**Kick-off: tracked firefighting water cannon robot**

Industrial fire brigades send crews with hand-held monitors close to burning tanks and warehouses. We'll offer them a radio-controlled tracked robot that drags its own hoses in, aims a large jet and shows the crew what lies ahead. We plan 200 a year, at a build cost of no more than EUR 60,000.

**Water**
- 80 L/s at 10 bar at the nozzle, solid jet or fog; the waterway is rated for 16 bar.
- Feed by two DN80 PN16 fire hose couplings.
- The monitor must sit on DN100 PN16 drilling (eight 18 mm holes on a 180 mm circle), so that brigades can fit their own.
- A standard G1/2 curtain head cools the robot.
- Aim 80° to either side, and from -10° to 75° in elevation. A sweep from side to side takes 30 s at most.
- The jet must never tip the robot over.

**Driving**
- Drag 4.6 kN of charged hose.
- 1.2 m/s on the level, and turning on the spot.
- A 25° ramp without hoses, and kerbs of 150 mm.
- Five hours a call, driving about a fifth of the time.

**Seeing**
- Cameras to front and rear, looking out from at least 1.6 m above the ground.
- A thermal picture along the jet, and gas readings.

**Size and load**
- Through a 1,050 mm gate; no higher than 1,600 mm with everything lowered; no longer than 2,100 mm without hoses.
- 850 kg at most, for the brigades' trailers.
- 100 kg of kit carried on top.

**Environment and service**
- IP65, -20 to 40 °C, in spray, soot and grit.
- A dead robot must be recoverable by pushing or towing.
- Energy supply and drives must be reachable in a brigade workshop without breaking water joints inside the hull.

Layout, processes and suppliers are open.

The designer's answer:

**What the jet does to the robot**

At 10 bar water leaves at √(2 × 10⁶ / 1,000) = 44.7 m/s. At 80 L/s the recoil is 0.08 × 1,000 × 44.7 = 3.6 kN, half the weight of a 720 kg robot (7,063 N). This load shapes the layout more than driving does.

The sprockets stand on the ground 525 mm behind the middle of the tracks. With the weight over that middle, which weighing must confirm, it rights 7,063 × 0.525 = 3,708 N m. The tilt axis is 755 mm up, so a level jet tips with 3,600 × 0.755 = 2,718 N m, a margin of 1.36. At -10° the margin is only 1.16, and a slope would use that up. I want 1.5, which needs +5° of elevation straight ahead. The controller therefore limits the lowest aim by measured pressure and pan angle, and adds a degree for each degree of pitch or roll.

**Keeping the monitor low**

The feed pipe could run over the deck, which is simple to seal. It would lift the monitor by about 145 mm, and the margin at +5° would fall from 1.51 to 1.25. So the 114.3 x 4 pipe runs inside the hull, with its axis at 402 mm under a deck at 490 mm. The price is a tunnel at the rear with its own gasket.

A combustion engine could give five hours, but it needs air and cooling openings in a hull that must keep out jets. A 48 V, 200 Ah battery holds 9.6 kWh, or 1.92 kW for five hours. Full draw is estimated at 6.4 kW; a fifth of that plus 0.34 kW of electronics is 1.6 kW. The pack lies low between the tracks.

**Aiming without fighting the recoil**

The simplest monitor puts the barrel beside the pan axis. Here two bends and a swivel with its flange would set it 228 mm aside, and the recoil would twist the pan drive with 3,600 × 0.228 = 821 N m. I loop the waterway to the right and back, so that the jet's line crosses both axes. The drives then carry only weight and friction.

Both axes use one swivel design, which also saves cost. A hollow stainless spindle runs in two 90 x 125 tapered roller bearings. At 16 bar they hold 10.2 kN of water thrust on the 90 mm seal. A single-start steel worm turns a 56-tooth bronze wheel. Its lead angle of 4.9° locks it, so no brake is needed. The 75 rpm gearmotor gives 8°/s; its 5 N m × 56, at about 36% efficiency, gives 100 N m. Pins stop pan at ±90° and tilt at -15° and 90°. A knob on each worm allows aiming by hand.

The bends have a centre radius of 55 mm on an 89 mm pipe, too tight for tube bending, so they are sand cast in stainless steel and faced for welding.

**Nozzle and inlet**

A fixed 120° cone leaves an annulus of 1,780 mm², which passes 79.6 L/s at 10 bar with no losses. A small actuator slides the outer sleeve 30 mm to change solid jet to fog.

One DN80 hose would carry the flow at about 18 m/s; two halve that. The cast aluminium collector turns on the pipe, so the hoses don't twist. Its thrust bearing and screwed neck hold 12.6 kN of water thrust at 16 bar plus 4.6 kN of hose drag, which press the spigot's circlip groove with 32 MPa, of 6061-T6's 240.

**Tracks that pull, turn and absorb**

The sprocket's pitch radius is 19 × 60 / 2π = 181 mm. Turning on the spot at a friction of 0.7, over a contact length of 1.06 m and a gauge of 0.76 m, takes about 313 N m a side. A 2 kW motor at 3,000 rpm through 40:1 gives about 242 N m and fails. The 3 kW motor gives 360 N m rated and 720 N m peak, and 1.42 m/s. The bought reducer is rated at 820 N m. The 42CrMo4 shaft sees 57 MPa at its 40 mm end at peak torque, and about twice that with the keyway's notch effect, of some 375 at yield in shear.

Rigidly mounted wheels would be cheaper, but would pass every kerb into the hull. Each side gets five trailing arms with coil springs over dampers. A road wheel carries 0.87 kN at rest and 3.95 kN at full rise, so one pair holds 7.9 kN. That is more than the robot's 7.06, but less than the 9.3 of 850 kg with 100 kg of kit, so stiffer springs must be worked out. In reverse the track's pull also presses on the front wheel. Its stiffer spring, preloaded to (167 - 142) × 75 = 1,875 N, should hold its arm still up to an estimated 2,400 N of pull. Fully loaded, a track can pull 0.7 × 9,320 / 2 = 3,262 N, so this spring must be stiffened too.

Each sprocket turns on a bronze bush once its six bolts are out. A dead robot then rolls although its brakes are on.

**Seeing over the smoke's edge**

A fixed mast high enough would break the stowed height. An aluminium tube of 60 x 100 mm slides 500 mm in a steel column, on acetal pads. At full lift 175 mm stay in the upper pads. A self-locking screw actuator of 750 N lifts it. The head holds two cameras and the gas detector; the thermal camera rides under the barrel.

**Made from plate, at 200 a year**

The cost aim rules out press tools and a cast hull. Hull, deck and arms are laser-cut, bent where needed, and welded. Sides are 10 mm S355, since they take the pivot pins; the belly is 6 mm S235. Shafts, hubs and flanges are turned. Swivel housings are milled in aluminium, because most of the work is in bores and seats. Tracks, reducers, motors, dampers, bearings and valves are bought.

Welded plate isn't flat, so deck and hatch lie on 10 mm closed-cell sponge. A 6 mm sleeve at each screw sets 4 mm of squeeze. The 10 mm hatch carries the kit: 1,000 N at the middle of its 535 mm screw span gives about 20 MPa, of S235's 235.

**Cables**

Power runs from pack to fuse, isolator and contactor, then to a driver on the hull's side above each motor. Fuse, contactor, converter, control board and radio sit on the battery lid. Monitor cables pass deck glands and are tied to welded lugs. The head's cable hangs in a U inside the column.

**Building and opening it**

The hull gets its running gear, battery, drives and tracks. Deck, main pipe, monitor and mast are built on a stand as one top, lowered on and screwed down; inlet and hatch follow. For service the hoses come off, the plugs are undone through the hatch, and the top is hoisted off whole with its inlet.

**Check against the brief**

- **80 L/s at 10 bar:** narrowly missed. A real jet will fall a little short of 79.6 L/s, so the annulus must be widened until a flow test gives 80. Four tight bends at about 17 m/s may also cost some 3 bar, so the pumps must supply more than 10. The reducing valve named below may take at most 16 - 10 - 3 = 3 bar when open.
- **16 bar:** to be tested. The main pipe sees only 21 MPa of hoop stress, of 304's 210, but the collector's crotch needs a pressure test.
- **Couplings, G1/2:** met.
- **Flange drilling:** met with an adapter. The feed pipe seals on a spigot in a 90 mm bore and stands 15 mm above the deck, so a brigade's own monitor can't sit on the deck itself. A stainless ring comes with the robot: 20 mm thick, bored to 90 mm, drilled like the flange and faced on top for a flat DN100 gasket. With it come the gasket and eight M16 x 70 bolts, for a monitor flange of 20 mm. The reducing valve's spring must be set to suit that monitor.
- **Aim:** 80° to the side and 75° up are met. -10° is missed at full pressure. With 10 bar at the sensor the limit is +5° ahead and +15° abeam, and pressure lost in the bends beyond it raises the limit further; at 7 bar -10° is allowed up to 70° of pan. Will the brigades accept this, or do they want fold-out legs?
- **Never tipping:** missed, since a surge from 10 to 16 bar cuts the 1.51 to 0.94. The hand knobs and a pressure surge can pass the limit; a powered robot then sounds its horn and raises the barrel. On slippery ground it may slide, since +5° needs a friction of 0.49. The inlet needs a reducing valve, spring-set to a pressure safe at every aim, which passes more only as far as the controller finds aim and slope safe and the operator sees the robot stand firm; its speed must be tested.
- **Sweep in 30 s:** met, 22.5 s for the full 180°.
- **4.6 kN drag:** missed as a steady pull, since it takes 417 N m a side, above the 360 rated. Short pulls are within the peak torque, but need a friction of 0.65, to be tried on wet ground. It needs 4 kW motors (360 × 4/3 = 480 N m), thicker rather than longer to clear the battery box, with the peak held to the reducer's 820; drivers, wiring and battery must be worked out again. The 480 - 417 = 63 N m to spare must cover the tracks' own friction, which is still to be measured.
- **1.2 m/s and turning:** speed met by calculation, 1.42 m/s. At 850 kg with 100 kg of kit, turning takes 313 × 950 / 720 = 413 N m a side: within the peak for short turns, but above the 360 rated until the 4 kW motors are in.
- **25° ramp:** not shown as a steady climb with the 3 kW motors. At the same load it takes 271 × 950 / 720 = 358 N m a side, which leaves only 2 of the 360 rated for the tracks' friction; the 4 kW motors leave 122.
- **150 mm kerb:** to be tested, above all the drop.
- **Five hours:** missed once the 4 kW motors are in, since 6.4 × 4/3 / 5 + 0.34 = 2.05 kW is above the battery's 1.92. An aged pack must still give 2.05 × 5 = 10.3 kWh at -20 °C, so it needs a larger pack and box, and then a test.
- **View from 1.6 m:** met, lenses at 1.87 m. The head doesn't turn, so the robot must. Thermal picture and gas readings are provided.
- **Size:** met, 915 mm over the bolt heads, 1,427 mm high, about 1.9 m long. The reducing valve must fit in the 0.2 m left, so a common flanged DN100 one, 350 mm long, won't do.
- **850 kg:** 720 kg estimated without the larger motors and battery and the reducing valve, to be weighed with them.
- **100 kg of kit:** met for strength, on the hatch. It slopes 10°, and loose kit could slide off at a kerb, so four eyes of 10 mm rod are welded on it for two straps. The kit must lie low enough for the barrel to pass over, and at -15° the thermal camera clears the hatch's rear edge by only 55 mm. How tall is the brigades' kit? Taller pieces need another place or a higher tilt stop.
- **IP65 and -20 to 40 °C:** to be tested, including the drives' heat in the closed hull. The hull is sealed but isn't a flameproof enclosure, so it gives no clearance for explosive gas. It needs a second gas detector near the ground, a warning early enough to drive out, and a switch-off at the pack itself well below the explosive limit. The detector's place, its socket on the control board and the switch inside the pack are still to be worked out.
- **Recovery and service access:** met. With the sprocket bolts out the robot has no brakes, so on a slope it must be chocked first. A rigid tow bar comes with it, and is hitched to the tow eyes before the bolts are drawn. There's no remote hose release.
- **EUR 60,000:** not costed. Plate work, bought drives and the shared swivel serve it, but a priced parts list must show it, with the changes above.

The model below doesn't yet have the wider annulus, the stiffer springs, the reducing valve, the 4 kW motors with their drivers and wiring, the larger battery and box, or the second gas detector and the switch-off at the pack. The adapter ring with its gasket and bolts, and the tow bar, aren't in it either. I won't release it until they are in, the tests and costing are done, and the brigades have answered on the -10° and the kit.

design.py (build123d, millimetres) builds the pieces and their assembly, and ends with product, the parts list, where each made piece names the folder of its shop programs. Its other words: bodies: what moves as one, the first standing still; joins: how the copies of a body hold; joints: a tree, each at 0 in the pose drawn; stops: copies that meet at the end of a range; loops: pins that close a linkage; couples: gears, screws, belts and cables; springs: their two ends; order: each copy with the way it comes from, and how far; show: about six seconds of the product at work; bends: pressed aside as the other moves; carries: the load of its use; yearly: how many are made in a year; spec: the ratings, loads, sizes and flows of such a product; drives: what moves each axis; tools: tool points with their payload; harnesses: wires and cables with their ends, holds and runs, cut to length. Part 1 of 5:

FILE: design.py
"""Tracked firefighting robot with an 80 L/s monitor and a lifting sensor mast. x is to its right, y forward."""
import math
from collections import namedtuple
from functools import cache

from build123d import *


# Hull
HULL_HALF, SIDE_T, SKIN_T, WALL_T = 285, 10, 6, 10
INNER_HALF = HULL_HALF - SIDE_T
FLOOR_Z, LEDGE_Z, DECK_Z = 100, 315, 490
TAIL_Y, WALL_Y, SEAM_Y = -710, -610, -560
NOSE_Y, CHIN_Y, CHIN_Z = 700, 560, 265
TAIL_R, LEDGE_R, SKIN_R, PLATE_R = 84, 50, 8, 16
REAR_KNEE, FRONT_KNEE, REAR_SLOPE, FRONT_SLOPE = -340, 330, 13, 10
DECK_T, FRAME_T, FRAME_W = 10, 10, 35
# The hull's gaskets are closed-cell EPDM sponge. A steel sleeve at each screw sets 4 of squeeze, more than the weldments stray
SPONGE_T, SPONGE_SET, SPACER_D, SPACER_HOLE = 10, 6, 15, 14.5
FRAME_DROP = DECK_T + SPONGE_SET
REAR_RUN = (REAR_KNEE - WALL_Y) / math.cos(math.radians(REAR_SLOPE))
FRONT_RUN = (NOSE_Y - FRONT_KNEE) / math.cos(math.radians(FRONT_SLOPE))
DECK_SCREW_X, TUNNEL_HALF, TUNNEL_Y = HULL_HALF - FRAME_W / 2, 100, -322
REAR_ROW, FRONT_ROW = -258, 358  # the last screws, along each slope from its knee
VENT_D, BREATHER_AT, BOX_VENT_AT = 36, (215, 365), (67, 280)  # entries with a pitch of 1.5
SILL_W, SILL_H = 40, 20
STRAP_HALF, BILGE_AT, DRAIN_D = 50, (0, -300), 20  # drains have a pitch of 1.5
HATCH_LIP = 25  # the hatch overhangs the nose, for both hands to lift it by
LASHING_D, LASHING_W, LASHING_H, LASHING_R = 10, 50, 25, 15
TOW_X, TOW_REAR_Z, TOW_FRONT_Z = 130, 222, 305
TOW_PAD, TOW_SHANK = (50, 80, 25), 30
STOP_AT, ANTENNA_X, ANTENNA_Y, ANTENNA_Z = (-190, -634), 205, -560, 456
NOSE_PORTS = {"lamp": [(-215, 355), (215, 355)], "sonar": [(-140, 374), (140, 374)], "isolator": [(70, 345)], "charge": [(-70, 345)], "sounder": [(0, 305)]}
PORT_D = {"lamp": 20, "sonar": 30, "isolator": 40, "charge": 32, "sounder": 20}  # entries with a pitch of 1.5

# Running gear. Widths are measured outward from the hull's side.
TRACK_MID, TRACK_W, TRACK_PITCH, TRACK_LINKS = 95, 150, 60, 55
CARCASS, LUG_H, HORN_H, CORD_DEPTH = 18, 16, 18, 9.4
SPROCKET_R, SPROCKET_TEETH, SPROCKET_T, TOOTH_H, SPOKES = 172, 19, 20, 20, 8
SPROCKET_AT = (-525, SPROCKET_R + CARCASS + LUG_H)
IDLER_AT, IDLER_R = (615, 332), 85
ROLLERS, ROLLER_R = [(250, 424), (-20, 432), (-290, 402)], 36
STAY_AT = (480, 372)  # the side plate's front stay, under the sag of the top run
WHEEL_R, TYRE_T, TYRE_W, WHEEL_W = 60, 10, 32, 124
WHEEL_IN = TRACK_MID - WHEEL_W / 2
FRONT_WHEEL_Y, ROAD_WHEEL_Y, WHEEL_PITCH = 536, 268, 178  # the path of the cords round the wheels is 3,300
WHEELS = [(y, WHEEL_R + CARCASS + LUG_H) for y in (FRONT_WHEEL_Y, *[ROAD_WHEEL_Y - WHEEL_PITCH * k for k in range(4)])]
# A wheel's station: trailing arm, lever, limit post and damper as (length, angle); the arm's range; the spring's wire, active coils and free length.
Station = namedtuple("Station", "arm lever limit damper span wire coils free")
# The road wheels droop 9 and rise 54, from 880 N as they stand to 4,000 N at a steady rate
ROAD = Station(arm=(90, 210), lever=(112, 162), limit=(70, 128), damper=(260, 48), span=(-7, 36), wire=9.5, coils=10, free=228)
# The track's pull passes round the front wheel. Its spring holds it on the droop stop up to a pull of 2,400 N, so the loop stays taut
FRONT = Station(arm=(130, 243), lever=(178, 214), limit=(95, 205), damper=(192, 95), span=(0, 14), wire=10, coils=6.25, free=167)
STATIONS = [FRONT] + [ROAD] * 4
ARM_T, ARM_GAP, LIMIT_D, SLOT_PLAY, POST_D, POST_SUNK = 15, 7, 25, 2, 20, 8
DAMPER_MID, SEAT_L, EYE_D, EYE_W, ROD_D, BUMPER_L, BUMPER_SET, SPRING_D = 60, 25, 16, 20, 14, 15, 10, 70
AXLE_SEATS, JOURNAL_L, JACK_BLOCK = (34, 112), 60, (20, 30, 25)
AXLE_WASHER, AXLE_WASHER_AT = (32, 22, 2), AXLE_SEATS[1] + 15  # a DIN 988 support washer between the nut and the 6205's inner ring
PIVOT_D, PIVOT_FLANGE, PIVOT_WASHER_T = 20, 5, 2
SKIRT_AT, SKIRT_T = 162, 4
SLIDE_BOLTS, JACK_AT, JACK_OUT, JACK_L = [(u, v) for u in (-20, 20) for v in (-40, 40)], (510, IDLER_AT[1]), 12, 90
SLIDE_L, SLIDE_REAR, KEY_HOLE_D, KEY_HOLE_PCD = 134, 55, 24, 92
SLIDE_BACK, SLIDE_AHEAD, SLIDE_WASHER_T = 40, 15, 4  # the idler's travel gives 52 of slack to fit the track, and takes up 21
HOUSING_PCD, HUB_PCD, HUB_AT, HUB_L, END_PLATE_T = 122, 116, 67, 76, 8
HUB_D, SPROCKET_BORE, HUB_GROOVE, HUB_CLIP_T, HUB_PLAY = 75, 80, 72, 2.5, 0.5  # the sprocket's bush, and its circlip to DIN 471
HOUSING_FLANGE, HOUSING_GROOVE, SEAL_WASHER_T, HOUSING_PILOT = 14, (147.4, 139, 2.3), 1.5, 4
MOTOR_IN, MOTOR_FACE, MOTOR_L, BRAKE_L, MOTOR_BOLT = 105, 115, 240, 50, 54

# Battery and electrics
BOX_HALF, BOX_Y, BOX_L, BOX_T, BOX_Z, BOX_TOP = 226, 225, 490, 4, 136, 310
RIM_W, RIM_T, LID_T, FOOT_L, PACK_GAP, PACKER_T = 20, 8, 5, 48, 6, 8
LID_Z = BOX_TOP + RIM_T + LID_T
SILL_Z = FLOOR_Z + SKIN_T + SILL_H
BOX_BOLT_X, BOX_BOLT_Y = 190, BOX_L / 2 + 33
LID_SCREWS = [(x, y) for x in (-236, 236) for y in (-255, -85, 85, 255)] + [(0, -255), (0, 255)]
POLE_D, GROMMET_HOLE = 30, 40
POLES = {"plus": (198, 60), "minus": (198, -135)}  # places on the battery lid
FUSE_AT, CONTACTOR_AT, CONVERTER_AT, RADIO_AT, BOARD_AT = (205, 190), (150, -20), (10, 40), (-172, 190), (5, 175)
FUSE_FEET, CONTACTOR_FEET, CONVERTER_FEET, RADIO_FEET = [(0, -48), (0, 48)], [(-38, 0), (38, 0)], [(-62, 0), (62, 0)], [(-46, 0), (46, 0)]
BUSBAR_AT, BUSBAR_FEET, BUSBAR_STUDS = (100, -135), [(0, -68), (0, 68)], {"left": -48, "right": -24, "pack": 0, "converter": 24, "charge": 48}
BOARD_L, BOARD_W, BOARD_T, STANDOFF_H = 200, 120, 1.6, 10
BOARD_HOLES = [(x, y) for x in (-95, 0, 95) for y in (-55, 55)]
BUS = ["SAFE_24V", "GND", "CANH", "CANL"]
SOCKETS = {"J1": (58, -49, ["GND", "+24V"]), "J2": (-80, -47, ["STOP_FEED", "SAFE_24V", "STOP_SENSE", "GND"]), "J3": (-62, -47, BUS),
           "J4": (-38, -47, ["MAST_A", "MAST_B"]), "J5": (-16, -47, ["SPRAY_A", "SPRAY_B"]), "J6": (17, -47, ["TILT_A", "TILT_B", "+5V", "GND", "TILT_ANGLE"]),
           "J7": (38, -47, ["PAN_A", "PAN_B", "+5V", "GND", "PAN_ANGLE"]), "J8": (79, -47, BUS), "J9": (90, -28, ["SAFE_24V", "COIL"]),
           "J10": (-89, 36, ["+12V", "GND", "CANH", "CANL"]), "J12": (-88, -12, ["+12V", "PRESSURE"]),
           "J11": (14, 50, ["NOSE_24V", "LAMP", "NOSE_24V", "LAMP", "NOSE_24V", "HORN", "NOSE_24V", "GND", "ECHO_LEFT", "NOSE_24V", "GND", "ECHO_RIGHT"])}  # pin 1's place, and the nets
DRIVER_AT, DRIVER_FEET = (-160, 368), [(u, v) for u in (-70, 70) for v in (-58, 58)]

# Waterway
PIPE_D, PIPE_WALL, PIPE_Z, PIPE_END, MITRE_L = 114.3, 4, 402, -640, 56  # DN100 pipe
MITRE_RISE = MITRE_L * math.sin(math.radians(45))
PIPE_PLATE_T, PIPE_PLATE_SCREWS, PLATE_WASHER_T, PIPE_WAY = 8, [(x, z) for z in (465, 385, 335) for x in (-87, 87)], 1.6, PIPE_D + 16
TAPPING_Y, TAPPING_D, TAPPING_L, TAPPING_THREAD, SENSOR_L = -40, 22, 14, 14, 48  # the pressure sensor's port, M14 x 1.5
FLANGE_D, FLANGE_PCD, FLANGE_T, FLANGE_BOSS = 220, 180, 20, 128  # drilled to EN 1092-1 DN100 PN16
PIPE_FLANGE_D, PIPE_FLANGE_T, SOCKET_L, SPIGOT_SEAL_Z, DECK_GROOVE = 232, 17, 7, 35, (222.4, 214, 2.3)
FLANGE_FLOAT = 3  # both flanges float so far on the deck, so that the pipe takes its place from the pipe plate
FLANGE_Z = DECK_Z - DECK_T - PIPE_FLANGE_T
STUB_L = FLANGE_Z + SOCKET_L - PIPE_Z - MITRE_RISE
INLET_DROOP, INLET_ROLL, NECK_D, NECK_END_D, NECK_L = 5, 15, 160, 146, 100
NECK_AT, UNION_L, UNION_LAND, NECK_SCREW_Z, SPIGOT_D, INLET_SEAL_Z = 14, 45, 140, 40, 100, 18
THRUST_AT, THRUST_D, THRUST_T, BUSH_D, BUSH_L, DRAIN_OUT = 55, 135, 25, 106, 15, 76
STEM_AT, FORK_AT, FORK_ANGLE, BRANCH_L, VALVE_L = 112, 200, 24, 150, 90
STEM_D, BULB_D, BRANCH_D, COLLECTOR_WALL, CROTCH_R, BEAD_R, BEAD_H = 114, 136, 102, 9, 4, 7, 4
WAY_D, WAY_WALL, BEND_R = 88.9, 5.5, 55  # DN80 pipe
WAY_BORE = WAY_D - 2 * WAY_WALL

# Monitor. Swivel heights are measured from the housing's inlet face.
PAN_Y, PAN_Z, TILT_AHEAD, TILT_Z, ELEVATION = 160, 530, 140, 755, 22
PAN_RANGE, TILT_RANGE = (-90, 90), (-15, 90)
# The controller's lowest elevation, by the sensor's pressure in bar and the pan angle, linear between them. The recoil is 360 N a bar, and the weight
# then rights 1.5 times what it tips, about the sprockets and about either track's edge. While the pipe is dry, 10 bar is assumed.
# The inclinometer adds a degree for each degree of pitch or roll. Under the limit, by a surge or the hand knobs, the horn sounds and the barrel is driven up.
LOWEST_AIM = {7: {0: -15, 50: -15, 70: -10, 90: -5}, 10: {0: 5, 50: 0, 70: 15, 90: 15}, 16: {0: 25, 50: 20, 70: 30, 90: 30}}
SWIVEL_R, SWIVEL_H, COVER_T, SPINDLE_L, SWIVEL_PCD, SWIVEL_FLANGE_T = 90, 76, 14, 96, 164, 14
COVER_TOP = SWIVEL_H + COVER_T
RACE_Z, RACE_D, RACE_W, CUP_W, RIB_D, RIB_T, SHIM_T = (8, 59), 125, 23, 18, 114, 3, 1  # two tapered roller bearings back to back
WHEEL_ROOM, WHEEL_HUB, PILOT_H, SWIVEL_NECK = 150, 27.6, 3, 22
SEAL_D, SEAL_L, SEAL_Z, WEEP_D, COVER_SEAL_Z = 90, 19, (-13, -3), 3, 87
WORM_SEAL = (19, 12, 3)  # outside, inside, depth
FINGER_R, FINGER_W, FINGER_T, STOP_R, STOP_D, STOP_SEAT, STOP_SUNK = 74, 20, 5, 71, 10, 9.97, 11
MODULE, WHEEL_TEETH, WORM_D, BACKLASH, FACE_W = 2.5, 56, 29.5, 0.25, 20
LEAD_ANGLE = math.degrees(math.asin(MODULE / WORM_D))
WORM_LEAD = math.pi * MODULE / math.cos(math.radians(LEAD_ANGLE))
WHEEL_D = WORM_LEAD * WHEEL_TEETH / math.pi
WORM_X, WORM_Z, WORM_BOX, WORM_HALF, WORM_SEAT, THREAD_HALF = 85, 45, 112, 78, 62, 24
WHEEL_RIM, THROAT_R, ROOT_SWEEP, FLANK_SLOPE = 148, WORM_D / 2 - MODULE, WORM_D / 2 + 1.25 * MODULE, math.tan(math.radians(20))
CAP_SCREW, GEARMOTOR_SCREW, ADAPTER_T, CAP_T, CAP_SPIGOT, GEARMOTOR_L = 19, 28, 12, 6, 3.9, 150
TILT_X = BEND_R + SPINDLE_L
CROSS_L = SPINDLE_L + SWIVEL_NECK
RISER_L = TILT_Z - BEND_R - PAN_Z - SPINDLE_L
BASE_H = PAN_Z - DECK_Z
SPRAY_X, SPRAY_FOOT, SPRAY_L, SPRAY_D, G_HALF = 118, 38, 180, 22, 20.955
GLANDS = [(-150, PAN_Y - 27), (-150, PAN_Y), (-175, PAN_Y - 14), (205, PAN_Y - 180), (-24, -172), (-24, -204)]
# Nozzle, measured along the jet from the tilt axis
BODY_AT, SPIDER_AT, MOUTH_AT, SLEEVE_AT, TIP_AT = 150, 183, 335, 270, 370
SLEEVE_D, SLEEVE_BORE, SLEEVE_STROKE, ACTUATOR_UP, NOZZLE_SEALS = 128, 100, 30, 88, (285, 312)
BODY_PCD, LUG_PCD, BRACKET_T, LUG_T, CAMERA_TOP = 108, 114, 5, 6, -76
SPIDER_T, SPIDER_WINDOWS, NOZZLE_GASKET_T, NOZZLE_GASKET_SET = 20, (60, 180, 300), 4, 3
CAMERA_SCREWS, CAMERA_EAR_T = [(x, s) for x in (-46, 46) for s in (95, 120)], 6

# Mast
COLUMN_Y, COLUMN_W, COLUMN_L, COLUMN_WALL, COLUMN_R, COLUMN_TOP = -220, 100, 200, 4, 12, 1280
FOOT_T, FOOT_BOLTS = 10, [(x, y) for x in (-66, 66) for y in (-85, 85)]
COLUMN_Z = DECK_Z + FOOT_T
MAST_Y, MAST_W, MAST_L, MAST_WALL, MAST_Z, MAST_STROKE = -250, 60, 100, 3, 600, 500
LIFT_Y, PAD_Z, PAD_SCREWS, WIPER_T = -272, (775, 1125), (-125, 50), 6
PAD_H, PAD_LIP, PAD_PLAY, PAD_T, PAD_LEAD, PAD_FLARE, GIB_GAP, GIB_SCREW_Y = 300, 7, 0.2, 25, 2, 20, 2, 35
HAND_Z, HAND_HOLE, HAND_T, HAND_SCREWS = 70, (130, 90, 20), 2, [(u, v) for u in (-73, 73) for v in (-45, 45)]
PAD_FLOOR = (COLUMN_W - MAST_W) / 2 - COLUMN_WALL - PAD_PLAY
PAD_GROOVE = PAD_T - PAD_FLOOR
MAST_PLAY = 0.6  # a side, in the pads' channels and the wiper: the extruded tube strays, and acetal shrinks in frost
COLLAR_Z, COLLAR_H, COLLAR_WALL, COLLAR_PLAY = 1210, 82, 6, 1.2
HEAD_Z, HEAD_TOP, HEAD_W, HEAD_L, HOOD_T, HOOD_R, HEAD_PLATE = 1297, 1427, 120, 200, 2, 16, 10
PORT_Z, BEZEL_D, BEZEL_H, BEZEL_PCD, BEZEL_SEAT, LENS_HOOD_H = 1368, 100, 20, 86, 12, 50
HEAD_SPONGE_T, HEAD_SPONGE_SET, HEAD_RIM_T, HEAD_OPENING = 6, 4, 6, (100, 180, 4)
CAMERA_D, CAMERA_L, CAMERA_FLANGE, CAMERA_FLAT, CAMERA_NIP = 56, 42, 10, 26.5, 2.3  # a 3 mm O-ring is squeezed to the nip
SNIFFERS, PROBE_AT, DETECTOR_H = [(-42, -83), (42, -83)], (0, -83), 80
FOOT_WAY_Y, HUB_Y = -177, -235  # the foot's opening round glands and gallows, and the head's socket

# Cable holders
TIE_T, TIE_W, TIE_H, ELBOW_BACK = 4, 36, 16, BEND_R + 45
SIDE_LUGS, WALL_LUG = [(-440, 395), (-160, 450), (20, 430), (200, 420)], (-140, 328)
DECK_LUGS = [(-110, -70), (-110, 60), (-120, 235), (150, 100), (120, 235)]
COAX_SLOPE_Y, COAX_CROSS, COAX_LUGS = -115, (95, -275), (-170, 30, 230)  # under the deck: behind the knee, astride the pipe, and along the left
LID_LUGS = [(-85, -250, 0), (85, -250, 0), (150, 130, 90), (205, -215, 90), (145, 245, 90)]  # place on the lid, and turn
LACING_AT, LACING_D, LACING_HALF, GLAND_BORE = (545, 335), 8, HULL_HALF - 3, 6
GALLOWS_Y, GALLOWS_D, GALLOWS_W, GALLOWS_H, GALLOWS_R, GALLOWS_SUNK = -148, 6, 48, 400, 15, 9

# Turned threads: diameter, pitch, from z, to z, male
PIN_THREAD, AXLE_THREAD, SHAFT_THREAD = (16, 2, -33, -5, True), (20, 2.5, AXLE_SEATS[1] + 20, AXLE_SEATS[1] + 41, True), (45, 1.5, -22, -8, True)
PIVOT_THREAD, UNION_THREAD, NECK_THREAD = (PIVOT_D, 2.5, -37, -14, True), (145, 2, NECK_AT + 5, 34, True), (145, 2, NECK_AT, 34, False)
VALVE_THREAD, SPRAY_THREAD = (90, 2, 68, VALVE_L, False), (G_HALF, 1.814, SPRAY_L - 12, SPRAY_L, True)
BARREL_THREAD, NOZZLE_THREAD = (90, 2, BODY_AT + 5, SPIDER_AT - NOZZLE_GASKET_SET, True), (90, 2, BODY_AT, SPIDER_AT - 6, False)
BAFFLE_THREAD = (12, 1.75, SPIDER_AT - 17, SPIDER_AT + 1, True)

PRESS = 0.02  # interference of bearing seats and of the diamond pins' shanks
EDGE_BREAK = 0.4  # the chamfer on the open edges of deck, hatch, rear wall, hull sides and side plates
PITCH = {3: 0.5, 4: 0.7, 5: 0.8, 6: 1, 8: 1.25, 10: 1.5, 12: 1.75, 16: 2, 20: 2.5}
SIDES = (-1, 1)
CUT = Mode.SUBTRACT
FLIP = Rot(180, 0, 0)


# ---------------------------------------------------------------- places

def polar(r, angle, about=(0, 0)):
    return about[0] + r * math.cos(math.radians(angle)), about[1] + r * math.sin(math.radians(angle))


def frame(origin, z, x):
    return Plane(origin, x_dir=x, z_dir=z).location


def at(points, z=0):
    return [Pos(x, y, z) for x, y in points]


def circle_of(count, pcd, z=0, start=0):
    return at([polar(pcd / 2, start + 360 * k / count) for k in range(count)], z)


def square_of(half, z=0):
    return at([(x, y) for x in (-half, half) for y in (-half, half)], z)


def side(s, point, out=0):
    """On the hull's left (-1) or right (1) side, with z outward and x forward."""
    return frame((s * (HULL_HALF + out), *point), (s, 0, 0), (0, 1, 0))


def upright(s, point, out, thick):
    """A flat piece that lies the same way up on both sides."""
    return frame((s * (HULL_HALF + out + thick / 2) - thick / 2, *point), (1, 0, 0), (0, 1, 0))


def nose(kind):
    return [frame((x, NOSE_Y, z), (0, 1, 0), (1, 0, 0)) for x, z in NOSE_PORTS[kind]]


def damper_pose(station, turn):
    """The damper's length and its swing, with the arm turned up so far."""
    anchor, eye = polar(*station.damper, polar(*station.lever)), polar(station.lever[0], station.lever[1] - turn)
    return math.dist(anchor, eye), station.damper[1] - math.degrees(math.atan2(anchor[1] - eye[1], anchor[0] - eye[0]))


def dampers(kind):
    return [place for place, station in zip(DAMPERS, STATIONS * 2) if station is kind]


PIVOTS = [polar(-station.arm[0], station.arm[1], wheel) for station, wheel in zip(STATIONS, WHEELS)]
LEVERS = [polar(*station.lever, pivot) for station, pivot in zip(STATIONS, PIVOTS)]
ANCHORS = [polar(*station.damper, lever) for station, lever in zip(STATIONS, LEVERS)]
LIMITS = [polar(*station.limit, pivot) for station, pivot in zip(STATIONS, PIVOTS)]
TRACK_WHEELS = [(*SPROCKET_AT, SPROCKET_R), (*WHEELS[0], WHEEL_R), (*IDLER_AT, IDLER_R), *[(*p, ROLLER_R) for p in ROLLERS]]
DAMPERS = [frame((s * (HULL_HALF + DAMPER_MID), *p), (0, *polar(-1, station.damper[1])), (1, 0, 0)) for s in SIDES for station, p in zip(STATIONS, ANCHORS)]
AXLES = [side(s, p, ARM_GAP) for s in SIDES for p in WHEELS] + [side(s, IDLER_AT) for s in SIDES]
DRIVES = [side(s, SPROCKET_AT) for s in SIDES]
REDUCER_DOWELS, REDUCER_SCREWS = [polar(HOUSING_PCD / 2, s * 90) for s in SIDES], [polar(58, s * 30) for s in SIDES]
DOWEL_D, DOWEL_L, DIAMOND_LAND = 12, 20, 2.5
INPUT = frame((MOTOR_FACE, 0, -MOTOR_IN), (1, 0, 0), (0, 0, -1))
MOTORS = [frame((s * (HULL_HALF - MOTOR_IN), SPROCKET_AT[0] + MOTOR_FACE, SPROCKET_AT[1]), (0, 1, 0), (0, 0, 1)) for s in SIDES]
DRIVERS = [side(s, DRIVER_AT, -SIDE_T) * FLIP for s in SIDES]
MID_DECK = Pos(0, 0, DECK_Z)
REAR_DECK = Pos(0, REAR_KNEE, DECK_Z) * Rot(REAR_SLOPE, 0, 0)
FRONT_DECK = Pos(0, FRONT_KNEE, DECK_Z) * Rot(-FRONT_SLOPE, 0, 0)
DECK_SCREWS = ([MID_DECK * Pos(s * DECK_SCREW_X, y) for s in SIDES for y in (-295, -145, 5, 155, 305)] + [MID_DECK * Pos(s * 88, 305) for s in SIDES]
               + [REAR_DECK * Pos(s * x, y) for s in SIDES for x, y in ((DECK_SCREW_X, -110), (DECK_SCREW_X, REAR_ROW), (125, REAR_ROW))])
HATCH_SCREWS = [(s * x, y) for s in SIDES for x, y in ((88, 25), (DECK_SCREW_X, 25), (DECK_SCREW_X, 190), (DECK_SCREW_X, FRONT_ROW), (88, FRONT_ROW))]
RIM_SCREWS = DECK_SCREWS + [FRONT_DECK * p for p in at(HATCH_SCREWS)]
LASHING_EYES = [FRONT_DECK * Pos(s * DECK_SCREW_X, y) * Rot(0, 0, 90) for s in SIDES for y in (107, 274)]  # midway between the hatch's screws
REAR, BOX_VENTS = frame((0, WALL_Y, 0), (0, -1, 0), (1, 0, 0)), [side(s, BOX_VENT_AT) for s in SIDES]
TAPPING = frame((-PIPE_D / 2, TAPPING_Y, PIPE_Z), (-1, 0, 0), (0, 1, 0))
TOW_EYES = [frame((s * TOW_X, y, z), (0, way, 0), (0, 0, 1)) for y, z, way in ((TAIL_Y, TOW_REAR_Z, -1), (NOSE_Y, TOW_FRONT_Z, 1)) for s in SIDES]
LID = Pos(0, BOX_Y, LID_Z)
NECK = frame((0, PIPE_END, PIPE_Z), (0, *polar(-1, INLET_DROOP)), (1, 0, 0))
NECK_SCREW = frame((NECK_D / 2, 0, NECK_SCREW_Z), (1, 0, 0), (0, 0, 1))
DRAIN, BILGE = frame((0, -DRAIN_OUT, 0), (0, -1, 0), (1, 0, 0)), Pos(*BILGE_AT, FLOOR_Z) * FLIP
FORK = NECK * Rot(0, 0, INLET_ROLL) * Pos(0, 0, FORK_AT)
BRANCHES = [Rot(0, s * FORK_ANGLE, 0) * Pos(0, 0, BRANCH_L) for s in SIDES]
BEADS = [(Pos(0, 0, STEM_AT - FORK_AT + 32), STEM_D), *[(p * Pos(0, 0, -16), BRANCH_D) for p in BRANCHES]]
TILT_Y = PAN_Y + TILT_AHEAD
SWIVELS = [frame((0, PAN_Y, PAN_Z), (0, 0, 1), (0, -1, 0)), frame((TILT_X, TILT_Y, TILT_Z), (-1, 0, 0), (0, 0, -1))]
FINGER_ANGLES, STOP_ASIDE = (180, 90 - ELEVATION), math.degrees(math.asin((FINGER_W + STOP_D) / 2 / STOP_R))
STOP_PINS = [[polar(STOP_R, 180 + end + s * STOP_ASIDE) for s, end in zip(SIDES, PAN_RANGE)], [polar(STOP_R, 90 - end - s * STOP_ASIDE) for s, end in zip(SIDES, TILT_RANGE)]]
WORM = frame((WORM_X, 0, WORM_Z), (0, 1, 0), (1, 0, 0))
MOTOR_END, KNOB_END = WORM * Pos(0, 0, WORM_HALF), WORM * FLIP * Pos(0, 0, WORM_HALF)
JET_WAY = (0, *polar(1, ELEVATION))
JET = frame((0, TILT_Y, TILT_Z), JET_WAY, (-1, 0, 0))
PADS = [frame((s * (COLUMN_W / 2 - COLUMN_WALL), MAST_Y - COLUMN_Y, z - COLUMN_Z), (-s, 0, 0), (0, -s, 0)) for s in SIDES for z in PAD_Z]
PULL_SCREWS = [pad * Pos(0, v, -COLUMN_WALL) * FLIP for pad in PADS for v in PAD_SCREWS]
GIB_SCREWS = [screw * Pos(s * GIB_SCREW_Y, 0) for screw in PULL_SCREWS[4:] for s in SIDES]
HAND = frame((COLUMN_W / 2, 0, HAND_Z), (1, 0, 0), (0, 1, 0))
COLLAR_SCREWS = [frame((s * COLUMN_W / 2, y, 40), (s, 0, 0), (0, 1, 0)) for s in SIDES for y in (-60, 60)]
COLUMN, HEAD = Pos(0, COLUMN_Y, COLUMN_Z), Pos(0, MAST_Y, HEAD_Z)
HOOD_SCREWS = [frame((s * HEAD_W / 2, y, HEAD_PLATE / 2), (s, 0, 0), (0, 1, 0)) for s in SIDES for y in (-70, 70)]
PORTS = [frame((0, MAST_Y + s * HEAD_L / 2, PORT_Z), (0, s, 0), (-s, 0, 0)) for s in SIDES]
TIE_LUGS = ([side(s, p, -SIDE_T) * FLIP for s, points in zip(SIDES, (SIDE_LUGS, SIDE_LUGS[2:])) for p in points]
             + [frame((WALL_LUG[0], WALL_Y + WALL_T, WALL_LUG[1]), (0, 1, 0), (1, 0, 0))] + [LID * Pos(x, y) * Rot(0, 0, turn) for x, y, turn in LID_LUGS]
             + [frame((x, y, DECK_Z - DECK_T), (0, 0, -1), (0, 1, 0)) for x, y in DECK_LUGS + [(-ANTENNA_X, y) for y in COAX_LUGS]]
             + [place * Pos(0, 0, -DECK_T) * FLIP for s in SIDES for place in (REAR_DECK * Pos(s * ANTENNA_X, COAX_SLOPE_Y) * Rot(0, 0, 90), MID_DECK * Pos(s * COAX_CROSS[0], COAX_CROSS[1]))])
ELBOW_LUG = Pos(BEND_R, PAN_Y, TILT_Z - BEND_R) * Rot(0, 22, 0) * frame((-ELBOW_BACK, 0, 0), (-1, 0, 0), (0, 0, 1))
BARREL_LUG, ON_EDGE = JET * frame((45, 0, BEND_R + 24), (1, 0, 0), (0, 0, 1)), Pos(0, TIE_T / 2) * Rot(90, 0, 0)
# Parallel keys to DIN 6885: width, height, length, radius of the seat's floor, middle along the shaft
SPROCKET_KEY, REDUCER_KEY, WHEEL_KEY, WORM_KEY = (14, 9, 70, 17, 104.5), (12, 8, 90, 15, -90), (6, 6, 18, 41.5, WORM_Z), (4, 4, 16, 3.5, 102)


def key_place(key):
    return frame((key[3], 0, key[4]), (1, 0, 0), (0, 0, 1))


# ---------------------------------------------------------------- sketches and features

def outline(points, plane=Plane.XY):
    """A polygon; a third number rounds that corner."""
    with BuildSketch(plane) as sketch:
        Polygon(*[p[:2] for p in points], align=None)
        for u, v, radius in (p for p in points if len(p) > 2):
            fillet(sketch.vertices().sort_by_distance((u, v, 0))[0], radius)
    return sketch.sketch


def strip(points, thick, plane):
    """The section of bent sheet that lies left of the points; a corner's third number is its inner radius."""
    ways = [(Vector(b[:2]) - Vector(a[:2])).normalized() for a, b in zip(points, points[1:])]
    near, far = [], []
    for p, a, b in zip(points, ways[:1] + ways, ways + ways[-1:]):
        q = Vector(p[:2]) + Vector(-a.Y - b.Y, a.X + b.X) * (thick / (1 + a.dot(b)))
        left = a.cross(b).Z > 0
        near.append((*p[:2], *[r + thick * left for r in p[2:]]))
        far.append((q.X, q.Y, *[r + thick * (not left) for r in p[2:]]))
    return outline(near + far[::-1], plane)


def stepped(start, outside, bore=(), edge=0.5):
    """The half section of a turned piece from z = start. A step is (diameter, to z), a cone (diameter, to z, end diameter). Corners that face an end get a lead-in."""
    def flank(steps, way):
        points, z = [], start
        for k, (d, to, *cone) in enumerate(steps):
            first, last = d / 2, (cone[0] if cone else d) / 2
            proud = lambda others: edge and d and not cone and all(way * (d - v) >= 2 * edge + 0.2 for o in others for v in (o[0], *o[2:]))
            points += [(first - way * edge, z), (first, z + edge)] if proud(steps[:k]) else [(first, z)]
            points += [(last, to - edge), (last - way * edge, to)] if proud(steps[k + 1:]) else [(last, to)]
            z = to
        return points
    points = flank(outside, 1) + flank(bore or [(0, outside[-1][1])], -1)[::-1]
    return outline(list(dict.fromkeys(points)), Plane.XZ)


def wrap_angles(wheels):
    """For wheels (u, v, radius) in anticlockwise order: the angles at which a band meets and leaves each."""
    leave = [math.degrees(math.atan2(b[1] - a[1], b[0] - a[0]) - math.acos((a[2] - b[2]) / math.dist(a[:2], b[:2]))) for a, b in zip(wheels, wheels[1:] + wheels[:1])]
    return [(leave[k - 1], leave[k - 1] + (leave[k] - leave[k - 1]) % 360) for k in range(len(wheels))]


def wrapped(wheels, more=0):
    """The area inside a band drawn round the wheels."""
    arcs = [[polar(w[2] + more, t, w) for t in (a, (a + b) / 2, b)] for w, (a, b) in zip(wheels, wrap_angles(wheels))]
    with BuildSketch() as sketch:
        with BuildLine():
            for arc, following in zip(arcs, arcs[1:] + arcs[:1]):
                ThreePointArc(*arc)
                Line(arc[2], following[0])
        make_face()
    return sketch.sketch


def track_links(shift=0.0):
    """A place for each link on the track's inner face, x outward, counted from the sprocket's lowest tooth."""
    spans = []
    for w, following, (a, b) in zip(TRACK_WHEELS, TRACK_WHEELS[1:] + TRACK_WHEELS[:1], wrap_angles(TRACK_WHEELS)):
        spans += [(math.radians(b - a) * (w[2] + CORD_DEPTH), w, a, b), (math.dist(polar(w[2], b, w), polar(following[2], b, following)), w, b, b)]
    places = []
    for k in range(TRACK_LINKS):
        run = (k + shift) * TRACK_PITCH
        for span, w, a, b in spans[1:] + spans[:1]:
            if run <= span:
                angle = a + (b - a) * run / span
                places.append(Pos(*polar(w[2], angle, w)) * Rot(0, 0, angle) * Pos(0, run * (a == b)))
                break
            run -= span
    return places


def plate(length, width, radius=0, place=Pos()):
    with BuildSketch(Plane(place)) as sketch:
        RectangleRounded(length, width, radius) if radius else Rectangle(length, width)
    return sketch.sketch


def hexagon(flats, z=0):
    with BuildSketch(Plane.XY.offset(z)) as sketch:
        RegularPolygon(flats / 2, 6, major_radius=False)
    return sketch.sketch


def boss(d, z0, z1, places=(Pos(),), mode=Mode.ADD):
    with Locations(*[place * Pos(0, 0, (z0 + z1) / 2) for place in places]):
        Cylinder(d / 2, abs(z1 - z0), mode=mode)


def drill(d, depth, places):
    boss(d, 0, -depth, places, CUT)


def tap(d, depth, places):
    """Blind threads, with the tap drill three pitches deeper."""
    drill(d, depth, places)
    drill(round(d - PITCH[d] + 0.01, 1), depth + 3 * PITCH[d], places)


def key_outline(key, place=Pos()):
    with BuildSketch(Plane(place)) as sketch:
        SlotOverall(key[2], key[0])
    return sketch.sketch


def keyway_reach(key):
    return key[3] + key[1] + 0.3


def keyway(key, z0, z1):
    reach = keyway_reach(key)
    extrude(plate(reach, key[0], place=Pos(reach / 2, 0, z0)), z1 - z0, mode=CUT)


def ring(outer, inner, height, edge=0):
    with BuildPart() as part:
        revolve(stepped(0, [(outer, height)], [(inner, height)], edge), Axis.Z)
    return part.part


def face_groove(groove, z):
    revolve(stepped(z, [(groove[0], z + groove[2])], [(groove[1], z + groove[2])], 0), Axis.Z, mode=CUT)


def hoop(d, width, height, radius, sunk):
    """A rod bent to a U, with its legs sunk in a plate."""
    with BuildPart() as part:
        with BuildLine(Plane.XZ) as path:
            FilletPolyline((-width / 2, -sunk), (-width / 2, height), (width / 2, height), (width / 2, -sunk), radius=radius)
        with BuildSketch(Plane((-width / 2, 0, -sunk))):
            Circle(d / 2)
        sweep(path=path.wire())
    return part.part


def pipe(d, wall, length, start=0.0, end=0.0):
    """A pipe along z whose ends are mitred about y."""
    with BuildPart() as part:
        revolve(stepped(-d, [(d, length + d)], [(d - 2 * wall, length + d)], 0), Axis.Z)
        split(bisect_by=Plane(Rot(0, -start, 0)), keep=Keep.TOP)
        split(bisect_by=Plane(Pos(0, 0, length) * Rot(0, -end, 0)), keep=Keep.BOTTOM)
    return part.part


# ---------------------------------------------------------------- hull

def deck_line(drop, radius=PLATE_R, tail=WALL_Y):
    """From nose to tail, so far under the deck's top."""
    def end(y, knee, slope):
        return y, DECK_Z - abs(y - knee) * math.tan(math.radians(slope)) - drop / math.cos(math.radians(slope))
    return [end(NOSE_Y, FRONT_KNEE, FRONT_SLOPE), (FRONT_KNEE - drop * math.tan(math.radians(FRONT_SLOPE / 2)), DECK_Z - drop, radius),
            (REAR_KNEE + drop * math.tan(math.radians(REAR_SLOPE / 2)), DECK_Z - drop, radius), end(tail, REAR_KNEE, REAR_SLOPE)]


# The frame lies on the sides and the nose, and butts the rear wall, whose top is flush with it; it is welded tight all round
WALL_TOP, FRAME_END = deck_line(FRAME_DROP)[-1], deck_line(FRAME_DROP, tail=WALL_Y + WALL_T)[-1]
NOSE_TOP = polar(FRAME_T, -90 - FRONT_SLOPE, deck_line(FRAME_DROP)[0])[1]
HULL_TOP = [*deck_line(FRAME_DROP + FRAME_T)[:-1], polar(FRAME_T, REAR_SLOPE - 90, FRAME_END), FRAME_END, WALL_TOP]


def make_hull_side():
    with BuildPart() as part:
        extrude(outline([*HULL_TOP, (WALL_Y, LEDGE_Z), (TAIL_Y, LEDGE_Z, LEDGE_R + SKIN_T), (TAIL_Y, FLOOR_Z, TAIL_R + SKIN_T),
                         (CHIN_Y, FLOOR_Z, SKIN_R + SKIN_T), (NOSE_Y, CHIN_Z, SKIN_R + SKIN_T)]), SIDE_T)
        drill(90.4, SIDE_T, at([SPROCKET_AT], SIDE_T))
        drill(13.5, SIDE_T, [Pos(*SPROCKET_AT) * p for p in circle_of(6, HOUSING_PCD, SIDE_T)])
        drill(DOWEL_D, SIDE_T, [Pos(*SPROCKET_AT) * p for p in at(REDUCER_DOWELS, SIDE_T)])
        drill(9, SIDE_T, [Pos(*SPROCKET_AT) * p for p in at(REDUCER_SCREWS, SIDE_T)])
        drill(PIVOT_D, SIDE_T, at(PIVOTS, SIDE_T))
        drill(16.3, SIDE_T, at(ROLLERS + [STAY_AT], SIDE_T))
        drill(POST_D + 0.3, SIDE_T, at(ANCHORS, SIDE_T))
        drill(VENT_D, SIDE_T, at([BOX_VENT_AT], SIDE_T))
        drill(LIMIT_D + 0.3, SIDE_T, at(LIMITS, SIDE_T))
        drill(LACING_D + 0.2, SIDE_T, at([LACING_AT], SIDE_T))
        drill(10, SIDE_T, [Pos(*IDLER_AT) * p for p in at(SLIDE_BOLTS, SIDE_T)])
        drill(6, SIDE_T, [Pos(*DRIVER_AT) * p for p in at(DRIVER_FEET, SIDE_T)])
    return part.part


def make_belly():
    with BuildPart() as part:
        extrude(strip([(SEAM_Y, FLOOR_Z), (CHIN_Y, FLOOR_Z, SKIN_R), (NOSE_Y, CHIN_Z, SKIN_R), (NOSE_Y, NOSE_TOP)], SKIN_T, Plane.YZ), INNER_HALF, both=True)
        drill(DRAIN_D, SKIN_T, [BILGE])
        drill(21, SKIN_T, TOW_EYES[2:])
        for kind, d in PORT_D.items():
            drill(d, SKIN_T, nose(kind))
    return part.part


def make_tail():
    with BuildPart() as part:
        extrude(strip([(WALL_Y + WALL_T, LEDGE_Z), (TAIL_Y, LEDGE_Z, LEDGE_R), (TAIL_Y, FLOOR_Z, TAIL_R), (SEAM_Y, FLOOR_Z)], SKIN_T, Plane.YZ), INNER_HALF, both=True)
        drill(21, SKIN_T, TOW_EYES[:2])
        drill(20, SKIN_T, at([STOP_AT], LEDGE_Z))
    return part.part


def rear_wall_blank():
    top, notch = FRAME_END[1] + 0.5, PIPE_WAY / 2
    with BuildPart() as part:
        extrude(outline([(-INNER_HALF, LEDGE_Z), (INNER_HALF, LEDGE_Z), (INNER_HALF, top), (notch, top), (notch, PIPE_Z - notch, notch - 1),
                         (-notch, PIPE_Z - notch, notch - 1), (-notch, top), (-INNER_HALF, top)]), WALL_T)
        drill(8, WALL_T, at(PIPE_PLATE_SCREWS[2:], WALL_T))
        drill(VENT_D, WALL_T, at([BREATHER_AT], WALL_T))
    return part.part


def make_rear_wall():
    blank = rear_wall_blank()
    with BuildPart() as part:
        add(blank)
        split(bisect_by=Plane((0, FRAME_END[1], 0), z_dir=(0, *polar(1, REAR_SLOPE))), keep=Keep.BOTTOM)
    return part.part


def deck_rim(drop, thick, radius, hole, tail=WALL_Y):
    """The band round both deck openings, open at the rear for the pipe."""
    width, rear, front = 2 * (HULL_HALF - FRAME_W), REAR_RUN - FRAME_W, FRONT_RUN - FRAME_W
    with BuildPart() as part:
        extrude(strip(deck_line(drop, radius, tail), thick, Plane.YZ), HULL_HALF, both=True)
        extrude(plate(width, FRONT_KNEE - REAR_KNEE, 10, MID_DECK * Pos(0, (FRONT_KNEE + REAR_KNEE) / 2 - STRAP_HALF)), -60, mode=CUT)
        extrude(plate(width, rear, 10, REAR_DECK * Pos(0, -rear / 2)), -60, mode=CUT)
        extrude(plate(width, front - STRAP_HALF, 10, FRONT_DECK * Pos(0, (front + STRAP_HALF) / 2)), -60, mode=CUT)
        extrude(plate(PIPE_WAY, 100, place=REAR_DECK * Pos(0, -REAR_RUN)), -60, mode=CUT)
        drill(hole, 30, RIM_SCREWS)
    return part.part


def make_deck_frame():
    """It has no cross bar, so that battery and drives lift straight out."""
    rim = deck_rim(FRAME_DROP, FRAME_T, PLATE_R, 8, FRAME_END[0])
    with BuildPart() as part:
        add(rim)
        extrude(plate(2 * (HULL_HALF - FRAME_W), 4 * STRAP_HALF, place=MID_DECK * Pos(0, FRONT_KNEE)), -60, mode=CUT)
    return part.part


def make_butt_strap():
    """It is screwed under the deck's front edge, and backs the gasket at the hatch's seam."""
    knee = deck_line(FRAME_DROP)[1]
    with BuildPart() as part:
        extrude(strip([polar(STRAP_HALF, -FRONT_SLOPE, knee), knee, polar(STRAP_HALF, 180, knee)], FRAME_T, Plane.YZ), HULL_HALF - FRAME_W - 0.5, both=True)
        drill(8, 30, RIM_SCREWS)
    return part.part


def make_deck_gasket():
    return deck_rim(DECK_T, SPONGE_T, PLATE_R, SPACER_HOLE)


def make_deck():
    """Two wings fold down to the rear; the tongue between them stays level and roofs the pipe."""
    tongue = TUNNEL_Y - WALL_Y
    with BuildPart() as part:
        extrude(strip([(FRONT_KNEE - 2, DECK_Z), *deck_line(0)[2:]], DECK_T, Plane.YZ), HULL_HALF, both=True)
        extrude(plate(2 * TUNNEL_HALF, 2 * tongue, place=MID_DECK * Pos(0, WALL_Y)), -100, mode=CUT)
        extrude(plate(2 * (TUNNEL_HALF - DECK_T), tongue - WALL_T, place=MID_DECK * Pos(0, WALL_Y + (tongue + WALL_T) / 2)), -DECK_T)
        drill(10.5, DECK_T, DECK_SCREWS)
        drill(FLANGE_BOSS + 2 * FLANGE_FLOAT + 2, DECK_T, at([(0, PAN_Y)], DECK_Z))
        drill(16 + 2 * FLANGE_FLOAT, DECK_T, [Pos(0, PAN_Y) * p for p in circle_of(8, FLANGE_PCD, DECK_Z, 22.5)])
        drill(16, DECK_T, at(GLANDS, DECK_Z))
        drill(GALLOWS_D + 0.1, DECK_T, at([(s * GALLOWS_W / 2, GALLOWS_Y) for s in SIDES], DECK_Z))
        drill(10, DECK_T, [Pos(0, COLUMN_Y) * p for p in at(FOOT_BOLTS, DECK_Z)])
        drill(32, DECK_T, [REAR_DECK * Pos(s * ANTENNA_X, (ANTENNA_Y - REAR_KNEE) / math.cos(math.radians(REAR_SLOPE))) for s in SIDES])
    return part.part


def make_tunnel_cheek():
    knee, end = deck_line(DECK_T, tail=WALL_Y + WALL_T)[2:]
    with BuildPart() as part:
        extrude(outline([(TUNNEL_Y, DECK_Z), (end[0], DECK_Z), end, knee, (TUNNEL_Y, DECK_Z - DECK_T)]), DECK_T)
    return part.part


def make_tunnel_arch():
    """It ends the tunnel in one flat face, which takes the pipe plate's upper screws; its feet stand on the deck gasket."""
    foot = deck_line(DECK_T, tail=WALL_Y + WALL_T)[-1][1]
    with BuildPart() as part:
        extrude(plate(2 * TUNNEL_HALF, DECK_Z - foot, place=Pos(0, (DECK_Z + foot) / 2)), WALL_T)
        drill(PIPE_WAY, WALL_T, at([(0, PIPE_Z)], WALL_T))
        drill(8, WALL_T, at(PIPE_PLATE_SCREWS[:2], WALL_T))
    return part.part


def make_hatch():
    with BuildPart() as part:
        extrude(plate(2 * HULL_HALF, FRONT_RUN + HATCH_LIP - 1, 4, Pos(0, (FRONT_RUN + HATCH_LIP + 1) / 2)), DECK_T)
        drill(10.5, DECK_T, at(HATCH_SCREWS, DECK_T))
    return part.part


def make_lashing_eye():
    """It stands on the hatch, welded round both legs, and stays below the barrel's sweep."""
    return hoop(LASHING_D, LASHING_W, LASHING_H, LASHING_R, 0)


ANTENNA_BOSS_D, ANTENNA_BOSS_H = 50, ANTENNA_Z - DECK_Z + (REAR_KNEE - ANTENNA_Y) * math.tan(math.radians(REAR_SLOPE))


def make_antenna_boss():
    return pipe(ANTENNA_BOSS_D, (ANTENNA_BOSS_D - 20) / 2, ANTENNA_BOSS_H, start=REAR_SLOPE)


def make_sill():
    with BuildPart() as part:
        extrude(plate(2 * INNER_HALF, SILL_W), SILL_H)
        drill(10, SILL_H, at([(s * BOX_BOLT_X, 0) for s in SIDES], SILL_H))
    return part.part


def make_tow_pad():
    """It spreads an eye's pull over the skin."""
    with BuildPart() as part:
        extrude(plate(*TOW_PAD[:2]), TOW_PAD[2])
        drill(20, TOW_PAD[2], at([(0, 0)], TOW_PAD[2]))
    return part.part


# ---------------------------------------------------------------- running gear

def make_track():
    """Staggered tread lugs outside; between the steel cores a window for the sprocket, and on each core two guide horns."""
    tip = CARCASS + LUG_H
    envelope = wrapped(TRACK_WHEELS, tip)
    with BuildPart() as part:
        extrude(wrapped(TRACK_WHEELS, CARCASS), TRACK_W / 2, both=True)
        extrude(wrapped(TRACK_WHEELS), TRACK_W / 2, both=True, mode=CUT)
        with BuildSketch(Plane.XY.offset(-12)):
            with Locations(*[p * Pos(CARCASS / 2, 0) for p in track_links()]):
                Rectangle(CARCASS + 8, 32)
        extrude(amount=24, mode=CUT)
        for s in SIDES:
            with BuildSketch(Plane.XY.offset(s * 14)):
                with Locations(*track_links(0.5 + s / 4)):
                    Polygon((CARCASS - 4, -18), (tip + 1, -12), (tip + 1, 12), (CARCASS - 4, 18), align=None)
                add(envelope, mode=Mode.INTERSECT)
            extrude(amount=s * (TRACK_W / 2 - 14))
            with BuildSketch(Plane.XY.offset(s * 14)):
                with Locations(*track_links(0.5)):
                    Polygon((3, -12), (3, 12), (-HORN_H, 6), (-HORN_H, -6), align=None)
            extrude(amount=s * 13)
    return part.part


def make_side_plate():
    top = [(y, z + ROLLER_R - 7, 300) for y, z in ROLLERS]
    with BuildPart() as part:
        extrude(outline([(-420, 112), (552, 112, 30), (744, 391, 75), *top, (-420, 400)]), SKIRT_T)
        drill(2 * (SPROCKET_R + TOOTH_H + 4), SKIRT_T, at([SPROCKET_AT], SKIRT_T))
        drill(96, SKIRT_T, at(WHEELS[1:], SKIRT_T))
        drill(11, SKIRT_T, at(PIVOTS + ROLLERS + [STAY_AT], SKIRT_T))
    return part.part


def sprocket_blank():
    half = 180 / SPOKES
    window = outline([(*polar(80, 8 - half), 8), (*polar(152, 4.5 - half), 14), (156, 0, 100), (*polar(152, half - 4.5), 14), (*polar(80, half - 8), 8)])
    tooth = outline([(SPROCKET_R - 3, -14), (SPROCKET_R + TOOTH_H, -6, 4), (SPROCKET_R + TOOTH_H, 6, 4), (SPROCKET_R - 3, 14)])
    with BuildPart() as part:
        with BuildSketch():
            Circle(SPROCKET_R)
            with PolarLocations(0, SPROCKET_TEETH, -90):
                add(tooth)
            with PolarLocations(0, SPOKES):
                add(window, mode=CUT)
        extrude(amount=SPROCKET_T)
        drill(SPROCKET_BORE - 0.8, SPROCKET_T, at([(0, 0)], SPROCKET_T))
    return part.part

def make_sprocket():
    """With its six bolts out it runs free on its bush, so that a dead robot can be pushed or towed though the brakes are on."""
    blank = sprocket_blank()
    with BuildPart() as part:
        add(blank)
        drill(SPROCKET_BORE, SPROCKET_T, at([(0, 0)], SPROCKET_T))
        drill(13.5, SPROCKET_T, circle_of(6, HUB_PCD, SPROCKET_T))
    return part.part


def make_sprocket_bush():
    return ring(SPROCKET_BORE + 0.08, HUB_D + 0.1, SPROCKET_T - 0.4, 0.5)


HUB_FLANGE = TRACK_MID - SPROCKET_T / 2 - HUB_AT
HUB_CLIP_AT = HUB_FLANGE + SPROCKET_T + HUB_PLAY


def make_sprocket_hub():
    with BuildPart() as part:
        revolve(stepped(0, [(HUB_PCD + 24, HUB_FLANGE), (HUB_D - 0.1, HUB_CLIP_AT), (HUB_GROOVE, HUB_CLIP_AT + HUB_CLIP_T + 0.15), (HUB_D - 0.1, HUB_L)], [(45, HUB_L)], 1), Axis.Z)
        keyway(SPROCKET_KEY, 0, HUB_L)
        drill(12, HUB_FLANGE, circle_of(6, HUB_PCD, HUB_FLANGE))
    return part.part


def make_sprocket_shaft():
    end = HUB_AT + HUB_L - 1
    with BuildPart() as part:
        revolve(stepped(-140, [(39.97, SHAFT_THREAD[2]), (45, SHAFT_THREAD[3]), (42, -3), (45 + PRESS, 53), (55, HUB_AT), (44.97, end)]), Axis.Z)
        tap(16, 32, at([(0, 0)], end))
        for key in (SPROCKET_KEY, REDUCER_KEY):
            extrude(key_outline(key, key_place(key)), key[1], mode=CUT)
    return part.part


HEAD_POCKET = (15, 8.5)


def bearing_housing_blank():
    with BuildPart() as part:
        revolve(stepped(-SIDE_T - HOUSING_PILOT, [(89.95, 0), (156, HOUSING_FLANGE), (96, 65)], [(75 - PRESS, 12), (67, 33), (75 - PRESS, 65)]), Axis.Z)
    return part.part


def make_bearing_housing():
    """Its spigot centres the reducer; its O-ring lies outside all screws and dowels."""
    blank = bearing_housing_blank()
    with BuildPart() as part:
        add(blank)
        face_groove(HOUSING_GROOVE, 0)
        boss(HEAD_POCKET[0], 0, HEAD_POCKET[1], at(REDUCER_SCREWS), CUT)
        drill(13, HOUSING_FLANGE, circle_of(6, HOUSING_PCD, HOUSING_FLANGE))
    return part.part


def make_end_plate():
    return ring(68, 17, END_PLATE_T)


def swing_arm(station):
    """Only the ends of its slot meet the limit post; the flanks stand clear."""
    wheel, lever, (radius, post) = polar(*station.arm), polar(*station.lever), station.limit
    first, last = (post + end - s * math.degrees((SLOT_PLAY - 0.02) / radius) for s, end in zip(SIDES, station.span))
    with BuildPart() as part:
        extrude(wrapped([(0, 0, 32), (*polar(radius, first), 33), (*lever, 26), (*wheel, 27)]), ARM_T)
        for d, point in ((42.3, (0, 0)), (25.3, wheel), (POST_D + 0.3, lever)):
            drill(d, ARM_T, at([point], ARM_T))
        with BuildSketch():
            with BuildLine(mode=Mode.PRIVATE):
                sweep_of_stop = CenterArc((0, 0), radius, first, last - first)
            SlotArc(sweep_of_stop, LIMIT_D + 2 * SLOT_PLAY)
        extrude(amount=ARM_T, mode=CUT)
    return part.part


def make_swing_arm():
    return swing_arm(ROAD)


def make_front_arm():
    return swing_arm(FRONT)


def make_limit_post():
    """Welded through the hull's side, it stands in the arm's slot."""
    with BuildPart() as part:
        boss(LIMIT_D, -POST_SUNK, ARM_GAP + ARM_T)
    return part.part


BOSS_BORE, BOSS_L = 30, JOURNAL_L - PIVOT_FLANGE - 2


def make_arm_boss(bore=BOSS_BORE):
    return ring(42, bore, BOSS_L, 0.5)


def make_arm_bush():
    return ring(BOSS_BORE + 0.06, 25, JOURNAL_L - PIVOT_FLANGE - 0.4, 0.5)


def make_axle():
    start, end = AXLE_THREAD[2:4]
    washer_land = (AXLE_WASHER[1] - 0.1, AXLE_WASHER_AT + AXLE_WASHER[2] - 0.5)
    with BuildPart() as part:
        revolve(stepped(2, [(25, ARM_T), (32, AXLE_SEATS[0]), (24.98, AXLE_WASHER_AT - 1), washer_land, (16.5, start), (20, end)], edge=1), Axis.Z)
        fillet(part.edges().filter_by(GeomType.CIRCLE).filter_by_position(Axis.Z, AXLE_SEATS[0] - 0.1, AXLE_SEATS[0] + 0.1).sort_by(SortBy.RADIUS)[0], 1)
    return part.part
